Hi, we need a small plug-in relay with four changeover contacts and a 24 V DC coil for control cabinets. Panel builders put rows of them between controller outputs and valves, pumps and lamps. When one wears out, a fitter must pull it and push in a new one without tools. We expect to sell about two million a year. It's a middle-priced product: worn ones are thrown away, so cost counts, but it has to be dependable.

It goes into the common 14-way socket, so some sizes are given. The body may be 21 x 27 mm at most. Fourteen flat blades, 2.6 x 0.5 mm, reach 6.4 mm past the socket's face, in columns 4.4 mm apart. The first row is 3.6 mm behind the body's front face, the others 4.1, 6.3 and 6.35 mm further back each time: normally closed, normally open, common, then the coil on the outer columns only. Our panel adapter needs two grooves in each side, 15.4 x 2.2 x 0.3 mm, centred 16.2 and 25.2 mm above the socket's face. In normal running, stay under 55 mm from blade tips to highest point, and under 45 g.

Each pole switches 3 A at 250 V AC, though some only carry a signal. A 6 A fuse upstream clears faults. We need basic insulation between coil and contacts, 2.5 kV impulse, V-0 plastics and IP40. It runs continuously in 55 °C air, has to pull in at 19.2 V and stand 26.4 V, and may take 50 mA at most, whichever way round the coil is wired. The fitter wants to see whether the coil has voltage and, separately, whether the contacts have really moved. He also wants to work the contacts with a finger, 10 N at most, and leave them held over while he checks the circuit.

The designer's answer:

**What the socket and the cabinet settle**

The socket fixes the outline and all blade positions. With 1 mm walls, 19 x 25 mm is left inside. The cases that size the parts are:
- pull-in at 19.2 V with a hot coil
- 26.4 V in 55 °C air with all poles at 3 A
- 250 V between neighbouring poles
- a finger that pushes harder than it needs to

**Design decisions**

1. **The magnet lies behind the contacts.** Stacked above the contact blades, the same magnet would be too tall: 6.4 of blade, 6.4 of base, 24.4 of contact blade and 22.4 of yoke make 59.6 mm, before any roof. An upright coil behind the contacts would move its armature up and down and need a pusher to turn that into sideways motion. With the coil's axis front to back, the armature tilts the contact blades directly.

2. **One magnet drives all four poles.** Two magnets side by side would get 9.5 mm of width each. Round the same 5.8 mm tube that leaves (9.5 − 5.8)/2 = 1.85 mm of winding depth, against 5.1 mm for one coil. They would also share the 50 mA and add weight.

3. **The socket's own rows hold the fixed contacts.** The first two rows of blades run straight up into the relay as posts, so the fixed contacts need no internal wiring. The rows are 4.1 mm apart. Less 0.5 of post, two 0.9 mm contact heads and a 1.4 mm double-faced moving contact, 0.4 mm of open gap remains. The contacts are fine silver, 2.2 mm across, with a gold finish for the poles that carry only signals.

4. **The blades supply contact force and wear reserve.** The armature tilts 2.6°. At the contacts, 18.9 mm from the hinge, that is 18.9 × sin 2.6° = 0.86 mm: 0.2 of preset, 0.4 of gap and 0.25 of overtravel. Each phosphor bronze blade is 0.2 x 2.9 mm and free for 10.6 mm, so its stiffness is 110,000 × 2.9 × 0.2³ / (4 × 10.6³) = 0.54 N/mm. That gives about 0.11 N on the normally closed contact and 0.13 N on the normally open one. The posts are bent at assembly to set gap and overtravel.

5. **Flexible leads feed the moving blades.** A sliding joint would add friction and wear. An AWG24 PTFE-covered strand runs from each blade's tail to its common pin. The longest, 38.5 mm, has 0.0175 × 0.0385 / 0.205 = 3.3 mΩ and loses 0.03 W at 3 A.

6. **The coil fills the room there is.** It has 6,150 turns of 0.085 mm wire, 16 mm across and 12.3 mm long. The wire is about 211 m long: 0.0175 × 211 / 0.00567 = 650 Ω, or 227 ampere-turns at 24 V. An 8 mm head on the 4 mm core gives four times the pole area across the open gap. The core's section is 12.6 mm². The yoke at its spring window (8.5 x 1.5) and the armature at its hinge notches (10.6 x 1.2) both keep 12.7 mm² or more, so neither throttles the flux. A plastic pip holds the closed armature 0.1 mm off the core, so that it can't stick.

7. **A carrier insulates the blades.** Neighbouring blades stand 1.5 mm apart, with 0.8 mm fences between them. It rests on the armature with a pad; the blades stay 1.6 mm from the iron. Because the fuse clears faults, the contacts need only plain partitions against a small arc. These form a separate shield that goes in once the contacts are set, since the posts must be reached for that. Between neighbouring pins the plain base would leave a surface path of only 1.8 mm. 250 V on this plastic calls for 2.5 mm (IEC 60664-1), or tracking could short two poles. So ribs stand between the common pins too, on both the base's faces. At 0.8 mm high they give 1.8 + 2 × 0.8 = 3.4 mm, or 3.1 mm where their edges are rounded. One place is still short: inside the relay, the middle rib of the first two rows ends 0.65 mm behind the normally open posts. Round its end the path is 2 × √(0.5² + 0.65²) + 0.8 = 2.4 mm. Before release this rib must become 0.3 mm longer, which gives 2.9 mm.

8. **A flag follows the contacts' carrier and a lamp shows the voltage.** A finger on the carrier moves 13.9 × sin 2.6° = 0.63 mm. The flag's lever multiplies this by 27.9/7.7 to 2.3 mm at the tip, less up to 0.36 mm through play in its eye. A bipolar LED with a 10 kΩ resistor lies across the coil and lights on either polarity. Both sit in a holder on the bobbin, without a circuit board.

9. **The test button pushes through a spring.** A rigid button would pass the whole finger force to the armature, and a lock would have to hit the closed position exactly. Here a plunger closes the armature after 0.57 mm. The rest of the 1.6 mm stroke goes into its spring.

10. **A hinged door locks the button.** Turned up by 90°, its cams hold the button 1.1 mm in. That is 0.5 mm more than closing needs, left for tolerance and creep. Its upright position is also a plain warning.

11. **The case is a clear cover with a coloured cap.** The cap traps the button and carries door and label. Grooves on the cover's front give a grip for pulling.

**Making two million a year**

- Base, bobbin: PBT-GF30 V0, injection moulded, stiff near the warm coil; both need draft, and the base's thick places are cored.
- Carrier: the same plastic, moulded round the blades, which must be flat where the steel shuts.
- Cover, cap: PC V0, injection moulded; the cover needs slides for windows, grooves and grip.
- Shield, flag, button, plunger, door, label, LED holder: PA6 V0, moulded in colour.
- Terminals: silvered brass C260, stamped, with 0.5 mm webs beside the contact hole.
- Blades: stamped phosphor bronze.
- Yoke, armature: DC01 steel, stamped, annealed and nickel plated; bends need a radius.
- Core, contacts: cold headed, then riveted.
- Springs: coiled stainless wire.
- Bought: M2.5 x 5 screw with locking patch, LED, resistor, lead wire.

**Order of assembly**

1. Rivet the fixed contacts into their posts; press all terminals into the base and stake them.
2. Fit the wound bobbin into the yoke and rivet the core. Add LED holder, LED and resistor.
3. Set the magnet on the base's keys, screw it down and solder the coil and LED leads.
4. Lay the flag in its cradles.
5. Rivet the moving contacts into their blades and stake the carrier to the armature. Bring this rocker in, hook on the return spring and solder the pole leads.
6. Bend the posts to set the contacts, then press in the shield.
7. Load button, plunger and springs into the cover. Fit door and label to the cap, and weld it on.
8. Snap the case over the base and test.

**Check against the brief**

- Body 21 x 27 mm at most: open; it is drawn at exactly that, so cover, cap and base need minus-only tolerances.
- Height under 55 mm in normal running: met, 49.2 mm over blades and button. With the door up for a test it is 55.3 mm.
- Mass under 45 g: met, about 37 g.
- Blade pattern and adapter grooves: met; 14 blades of 2.6 x 0.5 x 6.4 mm, columns at 4.4, rows at 3.6, then 4.1, 6.3 and 6.35 further; grooves of 15.4 x 2.2 x 0.3 at 42.8 − 26.6 = 16.2 and 42.8 − 17.6 = 25.2 mm.
- 50 mA at most: met; at 26.4 V and 20 °C, 26.4/650 + 24.3/10,000 = 43 mA.
- Either polarity, voltage shown: met; the coil has no diode, and the bipolar LED gets (24 − 2.1)/10,000 = 2.2 mA.
- Contacts' movement shown: not met; the flag follows the carrier that drives all four, so a single welded contact can bend its blade and stay hidden. Before release the carrier must also guide each blade close to its contact, which the model doesn't have yet. The carrier's fences end about 3 mm short of the contacts, because the shield's partitions stand in line with them. How guides get past these, and how the mould leaves play round a 0.2 mm blade, has to be worked out. Preset and overtravel still need 0.45 of the 0.85 mm, so a weld on either side stops carrier and flag only about halfway; whether the fitter can tell that from a full move is to be tested.
- Change without tools: to be tested; nothing has to be undone, but the pull passes through the cover's four catches.
- V-0 plastics: specified for every moulding; the clear PC's rating must be confirmed for the 0.7 mm left behind the cover's grooves.
- Pull-in at 19.2 V: to be tested; estimated 14 V with a hot coil.
- Continuous duty at 55 °C and 26.4 V: to be tested; the coil is estimated at 105 °C, against 130 °C for the bobbin.
- 3 A at 250 V AC: not met until the middle rib inside is lengthened, then to be tested; the surface path between common pins is at least 3.1 mm, against the 2.5 mm needed, but between the two middle normally open posts it is only 2.4 mm.
- Basic insulation, 2.5 kV, IP40: to be tested.
- Finger force of 10 N: to be tested; estimated 9 N at the stop, which is close.
- Held over for testing: the travel is enough, with 1.1 − 0.57 = 0.5 mm in reserve; the force isn't shown. The plunger's spring still needs a free length and number of turns that keep the armature closed.
- Dependable contacts: not shown; life with valves, pumps, lamps and signals is to be tested, and the buyer must say how many operations he expects.
- Price: not costed; parts, moulds and assembly must be before release.

**Weak spots**

- The LED branch doesn't suppress the switch-off spike: 0.037 A × 10 kΩ = 370 V, so the controller output needs its own clamp. This stays open: the buyer has yet to say whether his outputs have one; if not, a bipolar suppressor must go across the coil.
- The LED stays dark during a hand test.
- The yoke's screw has only 3.3 turns of thread.
- Soldered leads cost assembly time.

design.py (build123d, millimetres) builds the pieces and their assembly, and ends with product, the parts list, where each made piece names the folder of its shop programs. Its other words: bodies: what moves as one, the first standing still; joins: how the copies of a body hold; joints: a tree, each at 0 in the pose drawn; holds_by: the pair that keeps a setting, or hand, or load; stops: copies that meet at the end of a range; couples: gears, screws, belts and cables; followers: pushed along until they touch; springs: their two ends; order: each copy with the way it comes from, and how far; show: about six seconds of the product at work; stands: false if it is held, hung or bolted down; mounted: what a wall, door or bench holds; flexes: a piece that bends as the hinge; in_place: wound, tied or threaded where it sits; limbs: a latch, tab or flap that bends as part of its piece; yearly: how many are made in a year; spec: the ratings, loads, sizes and flows of such a product; turn: leaves its place by turning; tools: tool points with their payload; harnesses: wires and cables with their ends, holds and runs, cut to length. Part 1 of 2:

FILE: design.py
"""Miniature plug-in relay: four changeover contacts, 24 V DC coil, flag, LED and lockable test button."""
from math import cos, radians, sin

from build123d import *


# Housing; heights count from the button's tip, with the pins upward
WIDTH, DEPTH, CORNER, WALL, DRAFT, PLAY = 21, 27, 0.8, 1, 0.5, 0.1
CAP_Z, ROOF_Z, DECK_Z, FLANGE_Z, FLOOR_Z, RIM_Z = 2, 5, 36.4, 40.7, 42, 42.8
SIDES = (-1, 1)
CRUSH, GRIP = 0.1, 0.06  # height of the ribs on pressed pegs, and interference of pressed seats

# Socket face "relay 14 blade": blades 2.6 x 0.5 x 6.4, columns at 4.4, rows 4.1, 6.3 and 6.35 apart
PIN_W, PIN_T, PIN_L, PITCH = 2.6, 0.5, 6.4, 4.4
NC_Y = -9.9
NO_Y = NC_Y + 4.1
COMMON_Y = NO_Y + 6.3
COIL_Y = COMMON_Y + 6.35
POLES = [(k - 1.5) * PITCH for k in range(4)]
BETWEEN = [-PITCH, 0, PITCH]
POSTS = [(x, y) for y in (NC_Y, NO_Y) for x in POLES]
TAGS = [(x, COMMON_Y) for x in POLES] + [(x, COIL_Y) for x in POLES[::3]]

# Terminals
SEAT_Z, POST_W, TAG_Z, TAG_HOLE, TAG_END = 40, 3, 35.6, 1.1, 1.1  # shoulder, and a solder eye that ends 2.2 from the winding
PIN_TIP = RIM_Z + PIN_L - SEAT_Z
EYE_W, EYE_L, EYE_FROM_TIP, TIP_CHAMFER = 1, 2, 1.8, 0.4
STAKE_W, STAKE_H, STAKE_OUT = 0.5, 0.8, 0.2
CONTACT_Z, CONTACT_D, SHANK_D, DOME, FIXED_H, MOVING_H = 32.8, 2.2, 1.6, 0.2, 0.9, 0.6
TAIL_D, TAIL_H, POST_END = 2, 0.3, 1.5

# Base
BODY_X, BODY_Y = WIDTH / 2 - WALL - PLAY, DEPTH / 2 - WALL - PLAY
RIM_X, NOTCH_L, KEY_W, KEY_Z = 8.3, 6.4, 4.3, 38.3
CATCH_Y, CATCH_L, CATCH_H, BARB, BARB_LAND = 6, 4, 3, 0.5, 1.1
SCREW_D, SCREW_L, SCREW_Y, WELL_D, WELL_Z = 2.5, 5, 7, 6, 38.8
LEDGE_Y, LEDGE_Z = -11.3, 34.9

# Shield
SHIELD_T, SHIELD_Z, SHIELD_BACK = 0.8, 29.7, -5
TENON_T, TENON_L, TENON_Z, SOCKET_W = 0.65, 1.5, (32.7, 34.3), 2.4

# Magnet
IRON, BEND_R, YOKE_W, YOKE_Y, FOOT_W, FOOT_Y, WAIST_Z = 1.5, 0.8, 13, 10.7, 7.4, 3.6, 30
FOOT_KEYS, FOOT_KEY_D = [(s * FOOT_W / 2, 5.9) for s in SIDES], 1.5
BEND_K = 0.38
BEND_L = radians(90) * (BEND_R + BEND_K * IRON)
WING_X, WING_Y, EAR_X, EAR_L = 8.8, 0.4, 5.4, 1.1
HINGE_Y, HINGE_Z, RESIDUAL = -4.1, 14, 0.1
SWING = 2.6  # 0.85 at the contacts: 0.2 of preset, 0.4 of gap, 0.25 of overtravel, set by bending the posts
LUG_W, LUG_Y, LUG_Z, NECK = 3, 4.8, 8.6, 1.5
LUG_ROOT, LUG_L = LUG_Y + IRON + BEND_R, HINGE_Z - BEND_R - LUG_Z + BEND_L
AXIS_Z, CORE_D, POLE_D, POLE_H, TENON_D, RIVET_D, RIVET_STOCK = 24.4, 4, 8, 0.6, 3, 4, 0.2
CHEEK, CHEEK_T, TUBE_D, COIL_D = 16.6, 0.9, 5.8, 16  # the coil is measured over its tape
TIE_X, TIE_H = 4.8, 1.6
BOBBIN_L = YOKE_Y - HINGE_Y - RESIDUAL - POLE_H
TURNS, COIL_WIRE = 6150, 0.085  # 650 ohm; 227 ampere-turns at 24 V
SPRING_Z, SPRING_D, SPRING_WIRE, HOOK = 10.1, 3, 0.35, 0.45
LEAN = sin(radians(SWING))
NOTCH_Y = LUG_ROOT - LUG_L + SPRING_Z - LUG_Z

# Armature, carrier and blades, from the hinge
PLATE_T, PLATE_W, PLATE_Z, NOTCH_Z, RELIEF = 1.2, 14, (-1.5, 14.3), (0, IRON + PLAY), 0.25
TAIL_W, TAIL_Z, TAIL_BEND, TAIL_R, TAIL_NECK = 3, -1.9, 30, 1.2, 1  # the tail is bent back, away from the live blades
TAIL_L = radians(TAIL_BEND) * (TAIL_R + BEND_K * PLATE_T)
HOOK_Y = TAIL_R - (TAIL_R + PLATE_T) * cos(radians(TAIL_BEND)) + TAIL_NECK * sin(radians(TAIL_BEND))
SPRING_Y = HINGE_Y + (HINGE_Z - SPRING_Z) * LEAN + HOOK_Y - HOOK, LUG_Y + IRON + HOOK  # the hooks pass behind the necks of tail and lug
PLATE_R, PIP_Z, PIP_D = 0.3, 6.7, 1.2
STUDS, STUD_D, STUD_HEAD = [(s * 4, 4.4) for s in SIDES], 1.5, (2.3, 0.5)
CARRIER_W, CARRIER_Y, CARRIER_Z, FENCE_T, FENCE_Z = 17.6, -5, (3, 8.3), 0.8, (-4.2, 14.5)
CARRIER_BACK, PAD_W, PAD_Z, SKIRT_Z = -1.8, 12, (2, 7.35), -1.7  # only a pad touches the iron: 2.6 of creepage from the blades
BLADE_Y, BLADE_T, BLADE_W, BLADE_TIP_W, BLADE_Z, BLADE_NECK = -2.92, 0.2, 2.9, 2.6, (-4.2, 20.2), (13.5, 15)
REACH, SOLDER_Z, SOLDER_HOLE, ANCHOR_D = 18.9, -2.7, 1.7, 1.2
KINK_Z, KINK, PRESET = 9, 1, 1.2  # degrees toward the NC contact as it sits, and further when free
FINGER_Y, FINGER_Z, FINGER_D = -5.45, 13.9, 1
BOSS_W, BOSS_Y, BOSS_Z = 2.8, -7, (3.7, 5.7)

# Flag, from its pivot
FLAG_Y, FLAG_Z, LEG_X, KNUCKLE_D, PIVOT_D = -11.1, 35.6, (6.4, 7.9), 1.5, 0.8
CRADLE_X, CRADLE_W, CRADLE_Z = (8.35, 9.3), 2.5, 34.5
LEG_FRONT, FLAG_FRONT, FLAG_BACK, BAR_BACK, BAR_Z, BAR_INNER = -0.95, -0.7, 0.1, 0.9, (-9.3, -6.9), 4.9
STEM_X, TIP_X, TIP_Z, EYE_X, EYE_Y, EYE_Z = (-0.1, 1.7), 8.4, (-28.2, -27.5), 0.95, 0.4, (-8.9, -7.9)
TIP_Y, TIP_FLARE = (LEG_FRONT, 1.35), 1.5  # the tip is as deep as its travel; its flare ends short of the carrier's middle fence

# Lock door
DOOR_Y, DOOR_T, DOOR_W, DOOR_L, BUMP_Y = -10.3, 1.2, 7.2, 9.3, 3.3
DOOR_Z, DOOR_PIN, DOOR_PIN_L, DOOR_ROOT, DOOR_BACK = CAP_Z + DOOR_T, 1.4, 0.7, 4.8, 0.4
NOSE, HEEL, CAM_R = 2.1, 1, 0.4  # locked, it holds the button in by 1.1
HOOK_X, HOOK_W, HOOK_FACE, HOOK_H, HOOK_BARB = 2.2, 1.6, 6.8, 1.7, 0.35
LATCH_Y, LATCH_Z, LATCH_END = (DOOR_Y + HOOK_FACE + PLAY, DOOR_Y + HOOK_FACE + PLAY + 1.2), (DOOR_Z, DOOR_Z + 1.1), 3.1

# Test button
BUTTON_X, BUTTON_W, TONGUE_Y, TONGUE_Z, TAB_W, TAB_Y = -5.2, 6.6, (-12.1, -11.5), 16.8, 2.5, -8.6
TRACK_Y, LIP_H, PRONG_X, PRONG_T, PRONG_H = -11.1, 0.8, (1.7, 2.4), 0.6, 1.1  # lip and prongs end flush with the track, to pass the spring and its shelf
SIDE_LUG, SIDE_LUG_Y, SIDE_LUG_Z = 0.3, (-11, -10.2), (12.2, 10.8)  # the side lugs' two steps
HEAD_Z, HEAD_T, GUIDE_T, GUIDE_Z, STROKE = DOOR_Z + HEEL, 0.8, 0.6, 6.3, 1.6
RIDGE_Y, RIDGE_H, STOP_Y, STOP_H = (-0.8, 0.15, 0.5), 0.2, HEEL + 0.05, 0.5  # detent and stop for the cam, from the door's pivot
COILS_Z, COILS_X, COILS_Y, COILS_D = HEAD_Z + HEAD_T, 1.4, -9.85, 2.4  # the two springs stand side by side
SHELF_Z, WELL_END, RETURN_WIRE, LINK_WIRE = 8.4, 9.2, 0.25, 0.35
PLUNGER_W, PLUNGER_Y, PLUNGER_Z, PLUNGER_FOOT, IDLE = 1.8, (-11.05, -10.15), 9.2, 0.8, 0.25
TOE_X, TOE_Z = 0.8, 13.8  # the plunger steps in between the prongs
CLOSING = round(IDLE + (HINGE_Y - PLUNGER_Y[0]) * LEAN, 2)  # the plunger's travel; the rest of the stroke goes into its spring

# Cover and cap
RIB_COUNT, RIB_PITCH, RIB_Z, RIB_W = 34, 0.5, 11.4, 17
SLOT_Z, SLOT_H, SLOT_L, SLOT_DEPTH = (17.6, 26.6), 2.2, 15.4, 0.3
EASE, EASE_Y, EASE_Z = 0.1, (3.2, 6.4), 20.5  # the walls are eased where the leads pass the coil
STEP_X, STEP_Y, STEP_Z = 1.1, -3, 3.5
FLAG_WINDOW = (2.6, 9.2), (-9.7, -6.4)
LED_WINDOW = (4.6, 9.1), (6.3, 10.8)
LABEL_X, LABEL_Y, LABEL_W, LABEL_L, LABEL_T, LABEL_PEGS, LABEL_PEG = -3.3, 8.55, 11.6, 4.3, 0.8, 7, 1.5
PEGS = [(-9.7, -12.5), (0.9, -12.7), (8.2, -12.7), (-0.1, -9.3), *[(s * 9.7, y) for s in SIDES for y in (1, 11.8)]]
PEG_D, PEG_L = 1.1, 1.2  # studs that are welded into blind holes by ultrasound; 0.06 stouter to fill

# Indicator: a leaded LED and its resistor in a holder on the bobbin's rails
RAIL_X, RAIL_W, RAIL_END, RAIL_Y, RAIL_PEG = 7.5, 1.6, 12, 11, 1
HOLDER_Y, HOLDER_Z = (8.3, 12.1), (12.9, 13.8)
LED_X, LED_Y, LED_Z, LED_D, LED_H, LED_FLANGE, LED_PITCH = 6.8, 8.5, 11.6, 3, 5.2, (3.8, 1), 2.54
RESISTOR_X, RESISTOR_Y, RESISTOR_Z, RESISTOR_D, RESISTOR_L = -4.8, 10.2, 11.3, 2.3, 6.3
FORK_W, FORK_H, FORK_MOUTH = 2.8, 1.7, 1.95
LEAD_D, LEAD_R, LEAD_X, LEAD_Z, LINK_X, LINK_Z = 0.5, 0.6, 8.9, 14.5, 3.8, 12.5

CUT = Mode.SUBTRACT
FROM_FLOOR = (Align.CENTER, Align.CENTER, Align.MIN)


def about(middle, size):
    return middle - size / 2, middle + size / 2


def slab(xs, ys, zs, r=0, taper=0, mode=Mode.ADD):
    """A rectangle with corners r, extruded from the first height to the second."""
    plane = Plane((sum(xs) / 2, sum(ys) / 2, zs[0]), (1, 0, 0), (0, 0, zs[1] - zs[0]))
    with BuildPart() as block:
        with BuildSketch(plane):
            Rectangle(abs(xs[1] - xs[0]), abs(ys[1] - ys[0]))
        extrude(amount=abs(zs[1] - zs[0]))
        if taper:
            draft(block.faces().sort_by(Axis.Z)[1:-1], plane, taper)
        if r:
            fillet(block.edges().group_by(Axis.Z)[1], r)
    add(block.part, mode=mode)


def prism(axis, points, span, mode=Mode.ADD, r=0):
    """An outline of (y, z) extruded along X, or of (x, z) along Y, with corners r."""
    plane = Plane.YZ.offset(span[0]) if axis == "X" else Plane.XZ.offset(-span[0])
    with BuildSketch(plane) as outline:
        Polygon(*points, align=None)
        if r:
            fillet(outline.vertices(), r)
    return extrude(outline.sketch, span[1] - span[0], dir=(axis == "X", axis == "Y", 0), mode=mode)


def rods(axis, centres, d, span, mode=Mode.ADD):
    """Round pins or holes along an axis; the centres are given in the two other coordinates."""
    plane = {"X": Plane.YZ.offset(span[0]), "Y": Plane.XZ.offset(-span[0]), "Z": Plane.XY.offset(span[0])}[axis]
    with BuildSketch(plane) as circles:
        with Locations(*centres):
            Circle(d / 2)
    return extrude(circles.sketch, span[1] - span[0], dir=[axis == a for a in "XYZ"], mode=mode)


def staked(axis, centres, d, head, face, way, blank):
    """The heads of studs that stand through a face, or the stud ends that they are formed from."""
    length = head[1] * (head[0] / d) ** 2 if blank else head[1]
    rods(axis, centres, d if blank else head[0], (face, face + way * length))


def both_sides(half):
    """A symmetric outline from its right half."""
    return half + [(-u, v) for u, v in reversed(half)]


def make_base():
    with BuildPart() as base:
        with BuildSketch(Plane.XY.offset(FLANGE_Z)) as flange:
            Rectangle(WIDTH, DEPTH)
            with GridLocations(WIDTH, 2 * CATCH_Y, 2, 2):
                Rectangle(WIDTH - 2 * BODY_X, NOTCH_L, mode=CUT)
            fillet([v for v in flange.vertices() if abs(v.X) > BODY_X + PLAY], CORNER)
        extrude(amount=RIM_Z - FLANGE_Z)
        slab((-RIM_X, RIM_X), about(0, DEPTH), (FLOOR_Z, RIM_Z), mode=CUT)
        for y in (-CATCH_Y, CATCH_Y):
            slab(about(0, WIDTH), about(y, NOTCH_L), (FLOOR_Z, RIM_Z), mode=CUT)
        chamfer([e for e in base.edges().filter_by(Axis.Y).filter_by_position(Axis.Z, FLOOR_Z, FLOOR_Z) if abs(e.center().X) > RIM_X + PLAY], 0.4)
        slab(about(0, 6.2), (11.8, 13), (FLOOR_Z, RIM_Z))
        for x in BETWEEN:  # creepage ribs
            slab(about(x, 0.8), (-11.3, COMMON_Y + 1.8), (FLOOR_Z, RIM_Z), r=0.35)
        fillet([e for e in base.edges().group_by(Axis.Z)[-1] if abs(e.center().X) < 5 and e.center().Y < FOOT_Y], 0.3)
        slab((-BODY_X, BODY_X), (-BODY_Y, BODY_Y), (FLANGE_Z, DECK_Z), 0.5, DRAFT)
        slab(about(0, KEY_W), (-DEPTH / 2, -BODY_Y + WALL), (FLANGE_Z, KEY_Z))
        slab((-LEG_X[0] + PLAY, LEG_X[0] - PLAY), (LEDGE_Y - SHIELD_T, LEDGE_Y), (DECK_Z, LEDGE_Z))
        for s in SIDES:
            for y in (-CATCH_Y, CATCH_Y):  # barbs for the cover
                inner, tip, catch = s * (BODY_X - PLAY), s * (BODY_X + BARB), DECK_Z + CATCH_H - PLAY
                prism("Y", [(inner, DECK_Z), (tip, catch - BARB_LAND), (tip, catch), (inner, catch)], about(y, CATCH_L - 0.4))
            for ys in ((FOOT_Y, COIL_Y - 1.3), (COIL_Y + 1.3, 11.3)):  # coring
                slab((s * 4.9, s * 8.4), ys, (DECK_Z, SEAT_Z), 0.4, DRAFT, CUT)
            slab((s * (FOOT_W + PLAY) / 2, s * 4.8), (FOOT_Y + 0.4, YOKE_Y), (DECK_Z, DECK_Z - 1.2), taper=DRAFT)  # ribs that square the yoke's foot
            slab(about(s * PITCH, SOCKET_W), (SHIELD_BACK, SHIELD_BACK + TENON_L), (DECK_Z, TENON_Z[0] - 0.8), taper=DRAFT)  # sockets for the shield
            slab(about(s * PITCH, TENON_T - GRIP), (SHIELD_BACK, SHIELD_BACK + TENON_L), (TENON_Z[0] + GRIP, TENON_Z[1]), mode=CUT)
        rods("Z", FOOT_KEYS, FOOT_KEY_D - 0.04, (DECK_Z, DECK_Z - 1.2))  # keys that hold the magnet to the contacts
        for x in BETWEEN:  # ribs that the shield's partitions stand on
            slab(about(x, SHIELD_T), (LEDGE_Y, SHIELD_BACK + PLAY), (DECK_Z, LEDGE_Z))
            slab(about(x, 0.8), about(COMMON_Y, 3.6), (DECK_Z, DECK_Z - 0.8), taper=DRAFT)  # creepage ribs between the common pins
        for xs in ([s * x for x in CRADLE_X] for s in SIDES):  # the flag's pins drop in from the cap end
            slab(xs, about(FLAG_Y, CRADLE_W), (DECK_Z, CRADLE_Z))
            rods("X", [(FLAG_Y, FLAG_Z)], PIVOT_D + PLAY, xs, CUT)
            slab(xs, about(FLAG_Y, PIVOT_D + PLAY), (FLAG_Z, CRADLE_Z), mode=CUT)
        for x in POLES:  # coring
            for ys in ((-2.9, COMMON_Y - 1.3), (COMMON_Y + 1.3, FOOT_Y - 0.8)):
                slab(about(x, POST_W + 0.4), ys, (DECK_Z, SEAT_Z), 0.4, DRAFT, CUT)
        for x, y in POSTS + TAGS:  # each terminal enters by a funnel, and its edges are gripped from deck to floor
            slab(about(x, POST_W + 0.4), about(y, PIN_T + 0.4), (DECK_Z, DECK_Z + 0.35), taper=30, mode=CUT)
            slab(about(x, POST_W - 1), about(y, 1), (DECK_Z, SEAT_Z), 0, DRAFT, CUT)
            slab(about(x, POST_W - GRIP), about(y, PIN_T), (DECK_Z, SEAT_Z), mode=CUT)
            slab(about(x, PIN_W), about(y, PIN_T), (SEAT_Z, FLOOR_Z), mode=CUT)
        with BuildSketch(Plane.XY.offset(FLOOR_Z)):
            with Locations((0, SCREW_Y)):
                Circle(WELL_D / 2)
        extrude(amount=WELL_Z - FLOOR_Z, taper=1, mode=CUT)
        rods("Z", [(0, SCREW_Y)], SCREW_D + 0.2, (DECK_Z, WELL_Z), CUT)
    return base.part


def terminal_outline(end_z):
    """The origin is at the shoulder; the inner end lies at end_z."""
    end, deck, w, p = end_z - SEAT_Z, DECK_Z - SEAT_Z, POST_W / 2, PIN_W / 2
    return both_sides([(p - 0.4, end), (p, end + 0.4), (p, deck), (w, deck + 0.4), (w, 0), (p, 0), (p, PIN_TIP - TIP_CHAMFER), (p - TIP_CHAMFER, PIN_TIP)])


def terminal(eye_z, eye_d, end, blank):
    floor, face = FLOOR_Z - SEAT_Z, PIN_T / 2
    with BuildPart() as pin:
        prism("Y", terminal_outline(eye_z - end), (-face, face))
        with BuildSketch(Plane.XZ):
            with Locations((0, PIN_TIP - EYE_FROM_TIP)):
                SlotOverall(EYE_L, EYE_W, rotation=90)
            with Locations((0, eye_z - SEAT_Z)):
                Circle(eye_d / 2)
        extrude(amount=PIN_T, both=True, mode=CUT)
        for s in SIDES:  # coined lead-in
            prism("X", [(s * face, PIN_TIP - TIP_CHAMFER), (s * face, PIN_TIP), (s * 0.1, PIN_TIP)], about(0, PIN_W), CUT)
        for s in () if blank else SIDES:  # lugs staked out over the floor
            for y, mode in ((-face, Mode.ADD), (face, CUT)):
                prism("X", [(y, floor), (y - STAKE_OUT, floor), (y, floor + STAKE_H)], (s * PIN_W / 2, s * (PIN_W / 2 - STAKE_W)), mode)
    return pin.part


def make_contact_terminal(blank=False):
    return terminal(CONTACT_Z, SHANK_D, POST_END, blank)


def make_solder_terminal(blank=False):
    return terminal(TAG_Z, TAG_HOLE, TAG_END, blank)


def contact(head, grip, tail):
    """A domed rivet along Z, its head on z = 0; without a tail it has a second head."""
    r, s = CONTACT_D / 2, SHANK_D / 2
    with BuildPart() as rivet:
        with BuildSketch(Plane.XZ):
            with BuildLine():
                TangentArc((0, head), (r, head - DOME), tangent=(1, 0))
                Polyline((r, head - DOME), (r, 0), (s, 0), (s, -grip))
                if tail:
                    Polyline((s, -grip), (tail[0] / 2, -grip), (tail[0] / 2, -grip - tail[1]), (0, -grip - tail[1]), (0, head))
                else:
                    Polyline((s, -grip), (r, -grip), (r, -grip - head + DOME))
                    TangentArc((0, -grip - head), (r, -grip - head + DOME), tangent=(1, 0))
                    Line((0, -grip - head), (0, head))
            make_face()
        revolve(axis=Axis.Z)
    return rivet.part


def make_fixed_contact():
    return contact(FIXED_H, PIN_T, (TAIL_D, TAIL_H))


def make_moving_contact():
    return contact(MOVING_H, BLADE_T, None)


def make_shield():
    half = PITCH + SHIELD_T / 2
    with BuildPart() as shield:
        with BuildSketch(Plane.XZ.offset(-LEDGE_Y)) as front:
            Polygon(*both_sides([(half, SHIELD_Z), (half, LEDGE_Z)]), align=None)
            fillet(front.vertices().group_by(Axis.Y)[0], 0.35)
        extrude(amount=SHIELD_T + PLAY)
        with BuildSketch(Plane.XZ.offset(-LEDGE_Y)):
            with Locations([(x, (SHIELD_Z + LEDGE_Z) / 2) for x in BETWEEN]):
                RectangleRounded(SHIELD_T, LEDGE_Z - SHIELD_Z, 0.35)
        extrude(amount=LEDGE_Y - SHIELD_BACK, taper=DRAFT)
        for s in SIDES:  # tenons, pressed in from the front once the contacts are set
            slab(about(s * PITCH, TENON_T), (SHIELD_BACK, SHIELD_BACK + TENON_L), TENON_Z)
        chamfer(shield.edges().group_by(Axis.Y)[-1], 0.15)
    return shield.part


def make_yoke():
    """The origin is on the core's axis, in the inner face of the back."""
    top, foot, front, toe = HINGE_Z - AXIS_Z, DECK_Z - AXIS_Z, HINGE_Y - YOKE_Y, FOOT_Y - YOKE_Y
    lug, root, end = LUG_Y - YOKE_Y, LUG_ROOT - YOKE_Y, LUG_Z - AXIS_Z
    with BuildPart() as yoke:
        with BuildSketch(Plane.YZ) as section:
            Polygon((front, top), (IRON, top), (IRON, foot), (toe, foot), (toe, foot - IRON), (0, foot - IRON), (0, top + IRON), (front, top + IRON), align=None)
            fillet(section.vertices().group_by(Axis.X)[-2], BEND_R)
            fillet(section.vertices().group_by(Axis.X)[-1], BEND_R + IRON)
        extrude(amount=YOKE_W / 2, both=True)
        slab(about(0, LUG_W), (root - LUG_L, root), (top, top + IRON), mode=CUT)
        rods("Z", [(s * NECK, NOTCH_Y - YOKE_Y) for s in SIDES], NECK, (top, top + IRON), CUT)
        with BuildSketch(Plane.YZ) as bent:  # the spring's lug, lanced out of that window
            Polygon((lug, end), (lug + IRON, end), (lug + IRON, top), (root + 1, top), (root + 1, top + IRON), (lug, top + IRON), align=None)
            fillet(bent.vertices().sort_by_distance((lug + IRON, top))[0], BEND_R)
            fillet(bent.vertices().sort_by_distance((lug, top + IRON))[0], BEND_R + IRON)
        extrude(amount=LUG_W / 2, both=True)
        rods("Y", [(s * NECK, SPRING_Z - AXIS_Z) for s in SIDES], NECK, (lug, lug + IRON), CUT)
        for s in SIDES:
            slab((s * EAR_X, s * WING_X), (front - EAR_L, WING_Y - YOKE_Y), (top, top + IRON))
            slab((s * FOOT_W / 2, s * YOKE_W), (front, IRON), (WAIST_Z - AXIS_Z, foot), mode=CUT)
        with Locations(Plane.ZX.offset(IRON)):
            CounterSinkHole(TENON_D / 2, RIVET_D / 2, IRON, 90)
        rods("Z", [(x, y - YOKE_Y) for x, y in FOOT_KEYS], FOOT_KEY_D, (foot - IRON, foot), CUT)
        rods("Z", [(0, SCREW_Y - YOKE_Y)], SCREW_D, (foot - IRON, foot), CUT)  # tapped through, 3.3 turns: too near the bend for a collar
    return yoke.part


def make_core(blank=False):
    """Along Z from the shoulder that bears on the yoke."""
    with BuildPart() as core:
        rods("Z", [(0, 0)], POLE_D, (BOBBIN_L, BOBBIN_L + POLE_H))
        rods("Z", [(0, 0)], CORE_D, (0, BOBBIN_L))
        rods("Z", [(0, 0)], TENON_D, (0, -IRON))
        if blank:
            rods("Z", [(0, 0)], TENON_D, (-IRON, -IRON - RIVET_STOCK))
        else:  # riveted flush
            with Locations((0, 0, -IRON)):
                Cone(RIVET_D / 2, TENON_D / 2, (RIVET_D - TENON_D) / 2, align=FROM_FLOOR)
    return core.part


def make_bobbin(blank=False):
    """The origin is the yoke's; two rails straddle the yoke and carry the LED holder."""
    rails, (top, seat) = [(s * RAIL_X, RAIL_Y - YOKE_Y) for s in SIDES], [z - AXIS_Z for z in HOLDER_Z]
    with BuildPart() as bobbin:
        for end in (-CHEEK / 2, CHEEK / 2):
            slab(about(0, CHEEK), (-BOBBIN_L, CHEEK_T - BOBBIN_L), (0, end), taper=DRAFT)
        chamfer(bobbin.edges().filter_by(Axis.Y).filter_by(lambda e: abs(e.center().Z) > 1), 4.5)
        for end in (-CHEEK / 2, CHEEK / 2):
            slab(about(0, CHEEK), (-CHEEK_T, 0), (0, end), taper=DRAFT)
        for s in SIDES:
            for end in (seat, CHEEK / 2):
                slab(about(s * RAIL_X, RAIL_W), (-CHEEK_T, RAIL_END - YOKE_Y), (0, end), taper=DRAFT)
        slab(about(-TUBE_D / 2, WALL), (-CHEEK_T, 0.15 - CHEEK_T), (0, CHEEK / 2), mode=CUT)  # leads the wire's start out under the layers
        for s in SIDES:  # posts on which the winder ties off both ends
            slab(about(s * TIE_X, 1.2), about(-CHEEK_T / 2, CHEEK_T - 0.15), (CHEEK / 2, CHEEK / 2 + TIE_H), 0.2)
        rods("Y", [(0, 0)], TUBE_D, (CHEEK_T / 2 - BOBBIN_L, -CHEEK_T / 2))
        with BuildSketch(Plane.XZ.offset(BOBBIN_L)):
            Circle(CORE_D / 2 + 0.2)
        extrude(amount=-BOBBIN_L, taper=DRAFT, mode=CUT)
        rods("Z", rails, RAIL_PEG, (seat, top))
        staked("Z", rails, RAIL_PEG, (1.4, 0.4), top, -1, blank)
    return bobbin.part


def make_winding():
    with BuildPart() as winding:
        with BuildSketch():
            Circle(COIL_D / 2)
            Circle(TUBE_D / 2, mode=CUT)
        extrude(amount=BOBBIN_L - 2 * CHEEK_T)
    return winding.part


def armature_outline():
    """The flat blank. The hinge notches widen inward, so that their corners clear the yoke's ears."""
    w, t, notch, hook = PLATE_W / 2, TAIL_W / 2, EAR_X - PLAY, TAIL_Z - TAIL_L - TAIL_NECK
    (top, end), (low, high) = PLATE_Z, NOTCH_Z
    tail = [(t, hook - 1.8), (t, hook - 0.6), (NECK / 2, hook - 0.6), (NECK / 2, hook + 0.6), (t, hook + 0.6)]
    return both_sides([*tail, (t, top), (w, top), (w, low), (notch, low - RELIEF), (notch, high + RELIEF), (w, high), (w, end - 5), (w - 3.5, end)])


def make_armature():
    bend = Axis((0, TAIL_R, TAIL_Z), (1, 0, 0))
    with BuildPart() as armature:
        prism("Y", armature_outline(), (-PLATE_T, 0), r=PLATE_R)
        rods("Y", STUDS, STUD_D + PLAY, (-PLATE_T, 0), CUT)
        rods("Y", [(0, PIP_Z)], PIP_D + PLAY, (-PLATE_T, 0), CUT)
        tail = split(armature.part, Plane.XY.offset(TAIL_Z - TAIL_L), Keep.BOTTOM, mode=Mode.PRIVATE)
        split(bisect_by=Plane.XY.offset(TAIL_Z), keep=Keep.TOP)
        revolve(armature.faces().sort_by(Axis.Z)[0], bend, TAIL_BEND)
        add((Pos(0, 0, TAIL_L) * tail).rotate(bend, TAIL_BEND))
    return armature.part


def blade_outline():
    w, t, (tail, tip) = BLADE_W / 2, BLADE_TIP_W / 2, BLADE_Z
    return both_sides([(w - 0.6, tail), (w, tail + 0.6), (w, BLADE_NECK[0]), (t, BLADE_NECK[1]), (t, tip - 0.5), (t - 0.5, tip)])


KINKED = Pos(0, BLADE_T / 2, KINK_Z) * Rot(KINK, 0, 0) * Pos(0, -BLADE_T / 2, -KINK_Z)
BLADE_HOLES = [(SOLDER_Z, SOLDER_HOLE), (sum(CARRIER_Z) / 2, ANCHOR_D), (REACH, SHANK_D)]


def make_blade():
    with BuildPart() as blade:
        prism("Y", blade_outline(), about(0, BLADE_T))
        for z, d in BLADE_HOLES:
            rods("Y", [(0, z)], d, about(0, BLADE_T), CUT)
        leaf = split(blade.part, Plane.XY.offset(KINK_Z), Keep.TOP, mode=Mode.PRIVATE)
        split(bisect_by=Plane.XY.offset(KINK_Z), keep=Keep.BOTTOM)
        add(KINKED * leaf)
    return blade.part


def make_carrier(blank=False):
    tails, tips = FENCE_Z
    with BuildPart() as carrier:
        slab(about(0, CARRIER_W), (CARRIER_Y, CARRIER_BACK), CARRIER_Z)
        fillet(carrier.edges().filter_by(Axis.Y), 0.4)
        slab(about(0, 3 * PITCH + BLADE_W), (BLADE_Y, CARRIER_BACK), (SKIRT_Z, CARRIER_Z[0]))  # skirt between the blades' tails and the iron
        slab(about(0, PAD_W), (CARRIER_BACK, -PLATE_T), PAD_Z)
        front, back = about(FINGER_Y, 0.8)  # the middle fence ends in a finger for the flag
        finger = [(CARRIER_Y, CARRIER_Z[1]), (front, FINGER_Z), (back, FINGER_Z), (back, FINGER_Z - 1.8), (CARRIER_BACK, FINGER_Z - 1.8)]
        for x in BETWEEN:  # fences between the poles, as long as the blades' tails
            top = [(CARRIER_Y, tips), (CARRIER_BACK, tips)] if x else finger
            prism("X", [(CARRIER_BACK, tails), (CARRIER_Y + 0.8, tails), (CARRIER_Y, CARRIER_Z[0]), *top], about(x, FENCE_T))
        rods("X", [(FINGER_Y, FINGER_Z)], FINGER_D, about(0, FENCE_T))
        with BuildSketch(Plane.XZ.offset(-CARRIER_Y)):  # boss under the test button
            with Locations((BUTTON_X, sum(BOSS_Z) / 2)):
                RectangleRounded(BOSS_W, BOSS_Z[1] - BOSS_Z[0], 0.6)
        extrude(amount=CARRIER_Y - BOSS_Y)
        rods("Y", STUDS, STUD_D, (-PLATE_T, 0))
        rods("Y", [(0, PIP_Z)], PIP_D, (-PLATE_T, RESIDUAL))  # lands on the core, so the armature can't stick
        staked("Y", STUDS, STUD_D, STUD_HEAD, 0, 1, blank)
        with Locations([(x, BLADE_Y, 0) for x in POLES]):
            add(make_blade(), mode=CUT)
    return carrier.part


def make_flag():
    (inner, outer), (low, high), (left, right) = LEG_X, BAR_Z, STEM_X
    plate = (FLAG_FRONT, FLAG_BACK)
    with BuildPart() as flag:
        prism("Y", both_sides([(outer - 0.5, low), (outer, low + 0.5), (outer, high)]), (FLAG_FRONT, BAR_BACK))
        for s in SIDES:
            prism("Y", [(s * inner, 0), (s * outer, 0), (s * outer, high), (s * BAR_INNER, high), (s * inner, -1.2)], (LEG_FRONT, FLAG_BACK))
            prism("X", [(LEG_FRONT, high), (FLAG_FRONT, high), (FLAG_FRONT, high - 0.5)], (s * BAR_INNER, s * outer))
            rods("X", [(0, 0)], KNUCKLE_D, (s * inner, s * outer))
            rods("X", [(0, 0)], PIVOT_D, (s * outer, s * (CRADLE_X[1] - 0.2)))
        prism("Y", [(left - 2, low), (left, low - 0.8), (left, TIP_Z[0]), (right + 0.8, TIP_Z[0]), (right + 0.8, TIP_Z[1]),
                    (right, TIP_Z[1] + 0.8), (right, low - 0.8), (right + 0.9, low)], plate)
        slab((left, TIP_X), TIP_Y, TIP_Z)
        prism("X", [*[(y, TIP_Z[1]) for y in TIP_Y], (FLAG_BACK, TIP_Z[1] + TIP_FLARE), (FLAG_FRONT, TIP_Z[1] + TIP_FLARE)], STEM_X)
        eye = EYE_Y + FINGER_D + PLAY  # eye for the carrier's finger
        slab(about(0, 2 * EYE_X + 1.6), (BAR_BACK, eye + 0.7), BAR_Z)
        slab((-EYE_X, EYE_X), (EYE_Y, eye + 0.7), BAR_Z, mode=CUT)
        slab((-EYE_X, EYE_X), (eye, eye + 0.7), EYE_Z)
        slab((-EYE_X, EYE_X), (FLAG_FRONT, EYE_Y), EYE_Z, mode=CUT)
        slab(about(0, 2 * EYE_X + 1.6), (-0.3, eye + 0.7), (high - 0.3, high + 0.5))  # its roof keeps the flag in the cradles
    return flag.part


def make_button():
    (front, back), side, hooks, lip = TONGUE_Y, BUTTON_W / 2, PLUNGER_Z + PLUNGER_FOOT, TONGUE_Z - LIP_H
    left, right = about(-COILS_X, PLUNGER_W + 2 * PLAY)
    with BuildPart() as button:
        with BuildSketch(Plane.YZ):  # the tongue curls back into a lip
            with BuildLine():
                Polyline((back, TONGUE_Z), (TRACK_Y, TONGUE_Z), (TRACK_Y, lip), (back, lip - 0.3), (back, HEAD_Z), (front, HEAD_Z), (front, lip))
                TangentArc((front, lip), (back, TONGUE_Z), tangent=(0, 1))
            make_face()
        extrude(amount=side, both=True)
        slab((-PRONG_X[0], PRONG_X[0]), (back, TRACK_Y), (lip - LIP_H, TONGUE_Z), mode=CUT)
        for s in SIDES:  # two prongs straddle the carrier's boss
            slab([s * x for x in PRONG_X], (TRACK_Y - PRONG_T, TRACK_Y), (lip, TONGUE_Z + PRONG_H))
        fillet(button.edges().filter_by(Axis.Y).group_by(Axis.Z)[-1], 0.25)
        slab((-side, side), (front, TAB_Y), (HEAD_Z, COILS_Z))
        prism("X", [(front, HEAD_Z), (front, 0), (TAB_Y - 0.9, 0), (TAB_Y, 0.9), (TAB_Y, HEAD_Z)], about(0, TAB_W))
        prism("X", [(DOOR_Y + y, HEAD_Z - h) for y, h in zip(RIDGE_Y, (0, RIDGE_H, 0))], (-side, side))
        slab((-side, side), (DOOR_Y + STOP_Y, TAB_Y), (HEAD_Z - STOP_H, HEAD_Z))
        for s in SIDES:  # guides, and stepped side lugs
            slab((s * side, s * (side - GUIDE_T)), (back, TAB_Y), (HEAD_Z, GUIDE_Z))
            for y, z in zip(SIDE_LUG_Y, SIDE_LUG_Z):
                slab((s * (side + SIDE_LUG), s * (side - GUIDE_T)), (back, y), (hooks, z))
        slab(about(0, BUTTON_W - 2 * GUIDE_T), (back, TRACK_Y), (COILS_Z, SIDE_LUG_Z[0]))  # the plunger's track
        for xs in ((GUIDE_T - side - 0.2, left), (right, right + GUIDE_T)):  # hooks that guide the plunger and keep its spring preloaded
            slab(xs, (back, SIDE_LUG_Y[1]), (hooks, SIDE_LUG_Z[0]))
    return button.part


def make_plunger():
    """It slides on the back of the button's tongue; its toe pushes the carrier's boss"""
    foot, half, toe = (PLUNGER_Z, PLUNGER_Z + PLUNGER_FOOT), PLUNGER_W / 2, HINGE_Z + BOSS_Z[0] - CLOSING
    middle = [(0, PLUNGER_Z), (0, TOE_Z), (TOE_X, TOE_Z + 1.4), (TOE_X, toe)]
    with BuildPart() as plunger:
        prism("Y", [(x + s * half, z) for s in SIDES for x, z in middle[::s]], PLUNGER_Y)
        slab(about(0, PLUNGER_W + 1.6), PLUNGER_Y, foot)
        slab(about(0, COILS_D - PLAY), (PLUNGER_Y[0], TAB_Y), foot)
        rods("Z", [(0, COILS_Y)], COILS_D - 2 * LINK_WIRE - 0.2, (PLUNGER_Z, PLUNGER_Z - 2))
    return plunger.part


def make_door():
    """The origin is on the pivot; the front ends of the fork are the cams."""
    front, nose = PLAY - DOOR_T, (CAM_R - NOSE, HEEL - CAM_R)
    with BuildPart() as door:
        with BuildSketch(Plane.YZ):
            with BuildLine():
                Polyline((PLAY, -DOOR_T), (DOOR_L, -DOOR_T), (DOOR_L, 0), (DOOR_ROOT, 0), (DOOR_ROOT - DOOR_BACK, DOOR_BACK), (front, DOOR_BACK), (front, 0))
                CenterArc((PLAY, 0), DOOR_T, 180, 90)
            make_face()
        extrude(amount=DOOR_W / 2, both=True)
        prism("X", [(nose[0], HEEL), (nose[0], HEEL - 2 * CAM_R), (-0.2, HEEL - 2 * CAM_R), (-0.2, DOOR_BACK), (front, HEEL)], about(0, BUTTON_W))
        rods("X", [nose], 2 * CAM_R, about(0, BUTTON_W))
        for s in SIDES:
            rods("X", [(0, 0)], DOOR_PIN, (s * DOOR_W / 2, s * (DOOR_W / 2 + DOOR_PIN_L)))
        rods("Z", [(s * DOOR_W / 2, BUMP_Y) for s in SIDES], 0.8, (-DOOR_T, 0))
        slab(about(0, TAB_W + 0.3), (-NOSE, TAB_Y + 0.8 - DOOR_Y), (-DOOR_T, HEEL), mode=CUT)
        under = LATCH_Z[1] - DOOR_Z - PLAY  # hook that snaps under the cap's latch
        prism("X", [(HOOK_FACE - 1, 0), (HOOK_FACE, 0), (HOOK_FACE, under), (HOOK_FACE + HOOK_BARB, under + HOOK_BARB), (HOOK_FACE, HOOK_H), (HOOK_FACE - 1, HOOK_H)],
              about(HOOK_X, HOOK_W))
    return door.part


def cover_room():
    with BuildPart() as room:
        slab(about(0, WIDTH - 2 * WALL), about(0, DEPTH - 2 * WALL), (FLANGE_Z, ROOF_Z + WALL), taper=DRAFT)
        slab((-WIDTH, BUTTON_X + BUTTON_W / 2 + 1.4), (-DEPTH, TAB_Y + 1.6), (ROOF_Z, WELL_END), taper=DRAFT, mode=CUT)  # block round the button's well
        fillet([e for e in room.edges() if e.center().Z < FLANGE_Z - WALL], WALL / 2)
        slab(about(0, WIDTH - 2 * (WALL - EASE)), EASE_Y, (FLANGE_Z, EASE_Z), WALL / 2, DRAFT)
        rods("Z", PEGS, PEG_D + 0.8, (ROOF_Z, ROOF_Z + PEG_L + 0.7), CUT)  # bosses behind the studs' holes
    return room.part


def button_well():
    """The room that the button, its plunger and their springs take in the cover's roof."""
    back, guide, end = TAB_Y + PLAY, BUTTON_W / 2 - GUIDE_T - PLAY, WELL_END + WALL / 2
    with BuildPart() as well:
        slab(about(BUTTON_X, BUTTON_W + 0.3), (TONGUE_Y[0] - PLAY, back), (end, ROOF_Z), taper=-DRAFT)
        slab(about(BUTTON_X, BUTTON_W + 2 * (SIDE_LUG + PLAY)), (TONGUE_Y[1] - PLAY, SIDE_LUG_Y[1] + PLAY), (ROOF_Z, end), taper=DRAFT)  # the side lugs' way in
        slab((BUTTON_X + 0.5, BUTTON_X + guide), (TRACK_Y + PLAY, 0), (SHELF_Z, end), mode=CUT)
        for s in SIDES:  # ledges that end the button's stroke
            slab((BUTTON_X + s * guide, BUTTON_X + s * BUTTON_W), (SIDE_LUG_Y[1] + 2 * PLAY, 0), (GUIDE_Z + STROKE, end), mode=CUT)
        rods("Z", [(BUTTON_X + COILS_X, COILS_Y)], COILS_D - 2 * RETURN_WIRE - 0.3, (SHELF_Z, SHELF_Z - 1), CUT)
    return well.part


def make_cover():
    front, ceiling = -DEPTH / 2, ROOF_Z + WALL
    with BuildPart() as cover:
        slab(about(0, WIDTH), about(0, DEPTH), (ROOF_Z, FLANGE_Z), CORNER)
        add(cover_room(), mode=CUT)
        slab(about(BUTTON_X - COILS_X, COILS_D), (TAB_Y + PLAY, TAB_Y + PLAY + WALL), (WELL_END, WELL_END + 1))  # guides the plunger's foot
        add(button_well(), mode=CUT)
        rods("Z", PEGS, PEG_D - GRIP, (ROOF_Z, ROOF_Z + PEG_L + PLAY), CUT)
        for window in (FLAG_WINDOW, LED_WINDOW):  # panes that stand in the cap's windows
            slab(*[(a + PLAY, b - PLAY) for a, b in window], (ROOF_Z, ROOF_Z - 0.6), 0.3)
        for s in SIDES:
            x = BUTTON_X + s * (DOOR_W + DOOR_PIN_L + PLAY) / 2  # posts under the door's pins
            slab(about(x, DOOR_PIN_L - PLAY), about(DOOR_Y, DOOR_PIN - PLAY), (ROOF_Z, DOOR_Z + DOOR_PIN / 2 + 0.05))
            for y in (-3.6, -1.2):  # ribs that steady the yoke
                slab((s * (WING_X - 0.5), s * (BODY_X + 0.5)), about(y, WALL), (ceiling, HINGE_Z - 0.2), taper=DRAFT)
            for z in SLOT_Z:  # slots for a rail or panel adapter
                slab(about(s * WIDTH / 2, 2 * SLOT_DEPTH), about(0, SLOT_L), about(z, SLOT_H), mode=CUT)
            for y in (-CATCH_Y, CATCH_Y):
                slab((s * BODY_X, s * WIDTH), about(y, CATCH_L), (DECK_Z, DECK_Z + CATCH_H), mode=CUT)
        slab(about(0, KEY_W + 2 * PLAY), (front, -BODY_Y), (KEY_Z - PLAY, FLANGE_Z), mode=CUT)
        slab(about(0, KEY_W + 2 * PLAY), (front, front + 0.2), (KEY_Z - 2.6, KEY_Z), mode=CUT)
        with BuildSketch(Plane.YZ):  # grip ribs
            with Locations([(front, RIB_Z + k * RIB_PITCH) for k in range(RIB_COUNT)]):
                Rectangle(0.2, 0.2, rotation=45)
        extrude(amount=RIB_W / 2, both=True, mode=CUT)
    return cover.part


def make_cap():
    door, top, through = about(BUTTON_X, DOOR_W + 2 * PLAY), (CAP_Z, DOOR_Z), (CAP_Z, ROOF_Z)
    pins = about(BUTTON_X, DOOR_W + 2 * (DOOR_PIN_L + PLAY))
    with BuildPart() as cap:
        slab(about(0, WIDTH), about(0, DEPTH), through, CORNER)
        fillet(cap.edges().group_by(Axis.Z)[0], 0.3)
        prism("Y", [(STEP_X - 1, CAP_Z), (STEP_X, CAP_Z + 0.6), (STEP_X, STEP_Z), (WIDTH, STEP_Z), (WIDTH, CAP_Z)], (-DEPTH, STEP_Y), CUT)
        for window in (FLAG_WINDOW, LED_WINDOW):
            slab(*window, through, 0.3, mode=CUT)
        slab(FLAG_WINDOW[0], (-12.6, -11.3), (STEP_Z, STEP_Z + 0.4), mode=CUT)
        slab(about(LABEL_X, LABEL_W + 2 * PLAY), about(LABEL_Y, LABEL_L + 2 * PLAY), (CAP_Z, CAP_Z + LABEL_T), mode=CUT)
        slab(about(LABEL_X + LABEL_W / 2 + PLAY, 2), about(LABEL_Y, LABEL_L + 2 * PLAY), (CAP_Z, CAP_Z + LABEL_T + 0.5), mode=CUT)  # nail notch
        with Locations([Pos(x, LABEL_Y, CAP_Z + LABEL_T) * Rot(180, 0, 0) for x in about(LABEL_X, LABEL_PEGS)]):
            CounterSinkHole(LABEL_PEG / 2, LABEL_PEG / 2 + 0.2, ROOF_Z - CAP_Z, 60)
        slab(door, (DOOR_Y, DOOR_Y + DOOR_L), top, mode=CUT)
        with BuildSketch(Plane.XY.offset(CAP_Z)):  # nail recess
            with Locations((BUTTON_X, DOOR_Y + DOOR_L + PLAY)):
                Ellipse(DOOR_W / 2, 2.3)
                Rectangle(DOOR_W + 2 * PLAY, 0.4)
        extrude(amount=DOOR_Z - CAP_Z, mode=CUT)
        slab(door, (DOOR_Y - DOOR_T, LATCH_Y[1] + 0.7), through, mode=CUT)  # its front edge stops the open door
        slab((door[0], BUTTON_X + LATCH_END), LATCH_Y, LATCH_Z)  # springy latch that keeps the door shut
        slab(door, (DOOR_Y - NOSE - PLAY, DOOR_Y), (DOOR_Z + HEEL - 2 * CAM_R - PLAY, ROOF_Z), mode=CUT)
        slab(about(BUTTON_X, TAB_W + 0.3), (TONGUE_Y[0] - 0.15, DOOR_Y), through, mode=CUT)
        slab(about(BUTTON_X, DOOR_W + 1.4), about(DOOR_Y + BUMP_Y, 1.6), through, mode=CUT)
        slab(pins, about(DOOR_Y, DOOR_PIN + PLAY), (DOOR_Z - DOOR_PIN / 2, ROOF_Z), mode=CUT)  # pivot seats
        slab(pins, (DOOR_Y, DOOR_Y + BUMP_Y + 1.5), (LATCH_Z[1], ROOF_Z), mode=CUT)  # the pins' way in
        slab(door, (LATCH_Y[1], 0), (LATCH_Z[1], ROOF_Z), mode=CUT)  # coring
        slab((door[0], STEP_X + 1.5), (0, LABEL_Y + 1.8), (LATCH_Z[1], ROOF_Z), mode=CUT)
        slab((0, WIDTH / 2 - 1.4), (STEP_Y + 1.2, LED_WINDOW[1][0] - 1.2), (CAP_Z + 1.2, ROOF_Z), 0.5, mode=CUT)
        rods("Z", PEGS, PEG_D, (ROOF_Z, ROOF_Z + PEG_L))
        chamfer(cap.edges().group_by(Axis.Z)[-1], 0.15)
    return cap.part


def make_label():
    with BuildPart() as label:
        slab(about(0, LABEL_W), about(0, LABEL_L), (0, LABEL_T), 0.2)
        with BuildSketch(Plane.XY.offset(LABEL_T)):  # pegs with three crush ribs
            with GridLocations(LABEL_PEGS, 0, 2, 1):
                Circle((LABEL_PEG + 0.05) / 2)
                with PolarLocations(LABEL_PEG / 2 + CRUSH - 0.25, 3, 90):
                    Circle(0.25)
        extrude(amount=1.6)
    return label.part


def make_led_holder():
    (top, bottom), mouth, fork = HOLDER_Z, RESISTOR_Z - FORK_H, about(RESISTOR_X, FORK_W)
    with BuildPart() as holder:
        slab(about(0, 2 * RAIL_X + RAIL_W + 0.4), HOLDER_Y, HOLDER_Z, 0.3)
        prism("X", [(RESISTOR_Y + y, z) for y, z in both_sides([(RESISTOR_D / 2 + 0.75, top), (RESISTOR_D / 2 + 0.6, mouth)])], fork)  # the resistor snaps into this fork
        rods("X", [(RESISTOR_Y, RESISTOR_Z)], RESISTOR_D, fork, CUT)
        funnel = both_sides([(RESISTOR_D / 2, mouth), (FORK_MOUTH / 2, mouth + 0.6), (FORK_MOUTH / 2, RESISTOR_Z)])
        prism("X", [(RESISTOR_Y + y, z) for y, z in funnel], fork, CUT)
        slab(about(LED_X, 4.4), about(LED_Y, 2.4), (LED_Z, bottom), 0.3)  # the LED's seat: a slot for one leg, a tight hole for the other
        slab((LINK_X, LED_X), about(LED_Y, 1), (LED_Z, top), mode=CUT)
        rods("Z", [(LED_X + LED_PITCH / 2, LED_Y)], LEAD_D - GRIP, (LED_Z, bottom), CUT)
        rods("Z", [(s * RAIL_X, RAIL_Y) for s in SIDES], RAIL_PEG + PLAY, HOLDER_Z, CUT)
    return holder.part


def leg(*points):
    """A component's formed wire, through points of (x, z)."""
    with BuildLine(Plane.XZ) as path:
        FilletPolyline(*points, radius=LEAD_R)
    with BuildSketch(Plane(path.line @ 0, z_dir=path.line % 0)) as wire:
        Circle(LEAD_D / 2)
    return sweep(wire.sketch, path.line)


def make_led():
    """3 mm lamp, its dome toward -z. Two chips back to back light on either polarity and pass the coil's switch-off spike."""
    with BuildPart() as led:
        rods("Z", [(0, 0)], LED_D, (0, LED_D / 2 - LED_H))
        with Locations((0, 0, LED_D / 2 - LED_H)):
            Sphere(LED_D / 2)
        rods("Z", [(0, 0)], LED_FLANGE[0], (0, -LED_FLANGE[1]))
        rods("Z", [(LED_PITCH / 2, 0)], LEAD_D, (0, LEAD_Z - LED_Z))
        leg((-LED_PITCH / 2, 0), (-LED_PITCH / 2, LINK_Z - LED_Z), (LINK_X - LED_X, LINK_Z - LED_Z))
    return led.part


def make_resistor():
    """Size 0207 along X; its outer wire is bent toward the pins."""
    with BuildPart() as resistor:
        rods("X", [(0, 0)], RESISTOR_D, about(0, RESISTOR_L))
        fillet(resistor.edges().filter_by(GeomType.CIRCLE), 0.7)
        leg((0, 0), (-LEAD_X - RESISTOR_X, 0), (-LEAD_X - RESISTOR_X, LEAD_Z - RESISTOR_Z))
    return resistor.part


def coil_spring(d, wire, length):
    """The room of its coils and hooks"""
    with BuildPart() as spring:
        with BuildSketch():
            Circle(d / 2)
            Circle(d / 2 - wire, mode=CUT)
        extrude(amount=length)
    return spring.part


def make_return_spring():
    return coil_spring(SPRING_D, SPRING_WIRE, SPRING_Y[1] - SPRING_Y[0])


def make_button_spring():
    return coil_spring(COILS_D, RETURN_WIRE, SHELF_Z - COILS_Z)


def make_link_spring():
    return coil_spring(COILS_D, LINK_WIRE, PLUNGER_Z - COILS_Z)


def make_screw():
    """ISO 7045 M2.5 x 5."""
    with BuildPart() as screw:
        Cylinder(2.5, 2.1, align=FROM_FLOOR)
        fillet(screw.edges().sort_by(Axis.Z)[-1], 1.1)
        rods("Z", [(0, 0)], SCREW_D, (0, -SCREW_L))
        with BuildSketch(Plane.XY.offset(2.1)):
            Rectangle(2.7, 0.6)
            Rectangle(0.6, 2.7)
        extrude(amount=-1.4, mode=CUT)
    return screw.part

AT_REST = Pos(0, HINGE_Y, HINGE_Z) * Rot(SWING, 0, 0)
MAGNET = Pos(0, YOKE_Y, AXIS_Z)
FORWARD, BACKWARD = Rot(90, 0, 0), Rot(-90, 0, 0)

if __name__ == "__main__":
    post, tag, fixed, moving, blade = make_contact_terminal(), make_solder_terminal(), make_fixed_contact(), make_moving_contact(), make_blade()
    assembly = Compound(children=[
        Location() * make_base(),  # Base-1
        *[Pos(x, y, SEAT_Z) * post for x, y in POSTS],  # Contact terminal
        *[Pos(x, y, SEAT_Z) * tag for x, y in TAGS],  # Solder terminal
        *[Pos(x, y, CONTACT_Z) * (BACKWARD if y == NC_Y else FORWARD) * Pos(0, 0, PIN_T / 2) * fixed for x, y in POSTS],  # Fixed contact
        Location() * make_shield(),  # Arc shield-1
        MAGNET * make_yoke(),  # Yoke-1
        MAGNET * FORWARD * make_core(),  # Core-1
        MAGNET * make_bobbin(),  # Bobbin-1
        MAGNET * FORWARD * Pos(0, 0, CHEEK_T) * make_winding(),  # Winding-1
        Pos(0, SCREW_Y, WELL_Z) * make_screw(),  # Screw-1
        AT_REST * make_armature(),  # Armature-1
        AT_REST * make_carrier(),  # Carrier-1
        *[AT_REST * Pos(x, BLADE_Y, 0) * blade for x in POLES],  # Contact blade
        *[AT_REST * Pos(x, BLADE_Y, 0) * KINKED * Pos(0, -BLADE_T / 2, REACH) * FORWARD * moving for x in POLES],  # Moving contact
        Pos(0, SPRING_Y[0], SPRING_Z) * BACKWARD * make_return_spring(),  # Return spring-1
        Pos(0, FLAG_Y, FLAG_Z) * make_flag(),  # Flag-1
        Location() * make_led_holder(),  # LED holder-1
        Pos(LED_X, LED_Y, LED_Z) * make_led(),  # LED-1
        Pos(RESISTOR_X, RESISTOR_Y, RESISTOR_Z) * make_resistor(),  # Resistor-1
        Location() * make_cover(),  # Cover-1
        Location() * make_cap(),  # Cap-1
        Pos(BUTTON_X, 0, 0) * make_button(),  # Test button-1
        Pos(BUTTON_X + COILS_X, COILS_Y, COILS_Z) * make_button_spring(),  # Button spring-1
        Pos(BUTTON_X - COILS_X, 0, 0) * make_plunger(),  # Plunger-1
        Pos(BUTTON_X - COILS_X, COILS_Y, COILS_Z) * make_link_spring(),  # Link spring-1
        Pos(BUTTON_X, DOOR_Y, DOOR_Z) * make_door(),  # Lock door-1
        Pos(LABEL_X, LABEL_Y, CAP_Z) * make_label(),  # Label-1
    ])


def copies(name, count):
    return [f"{name}-{k + 1}" for k in range(count)]


def on_armature(x, y, z):
    return list((AT_REST * Pos(x, y, z)).position)


def made(name, material, finish, **more):
    return {name: {"folder": name.lower().replace(" ", "_"), "material": material, "finish": finish, **more}}


posts, tags, fixeds = copies("Contact terminal", 8), copies("Solder terminal", 6), copies("Fixed contact", 8)
blades, movings = copies("Contact blade", 4), copies("Moving contact", 4)
LATCH_ROOT = BUTTON_X - DOOR_W / 2 - PLAY
FRONT, REAR, CAP_END, PIN_END = [0, -1, 0], [0, 1, 0], [0, 0, -1], [0, 0, 1]


def soldered(copy, at, out):
    return {"on": copy, "by": "solder", "at": at, "out": out}


def own_wire(copy, at, out):
    return {"on": copy, "by": "lead", "at": at, "out": out}


def lead(name, after, net, start, end, run, wire, amps, **holds):
    return {"name": name, "after": after, "ends": {"a": start, "b": end}, "holds": holds, "runs": [["a", *run, "b"]], "wires": [[net, "a.1", "b.1", wire, amps]]}
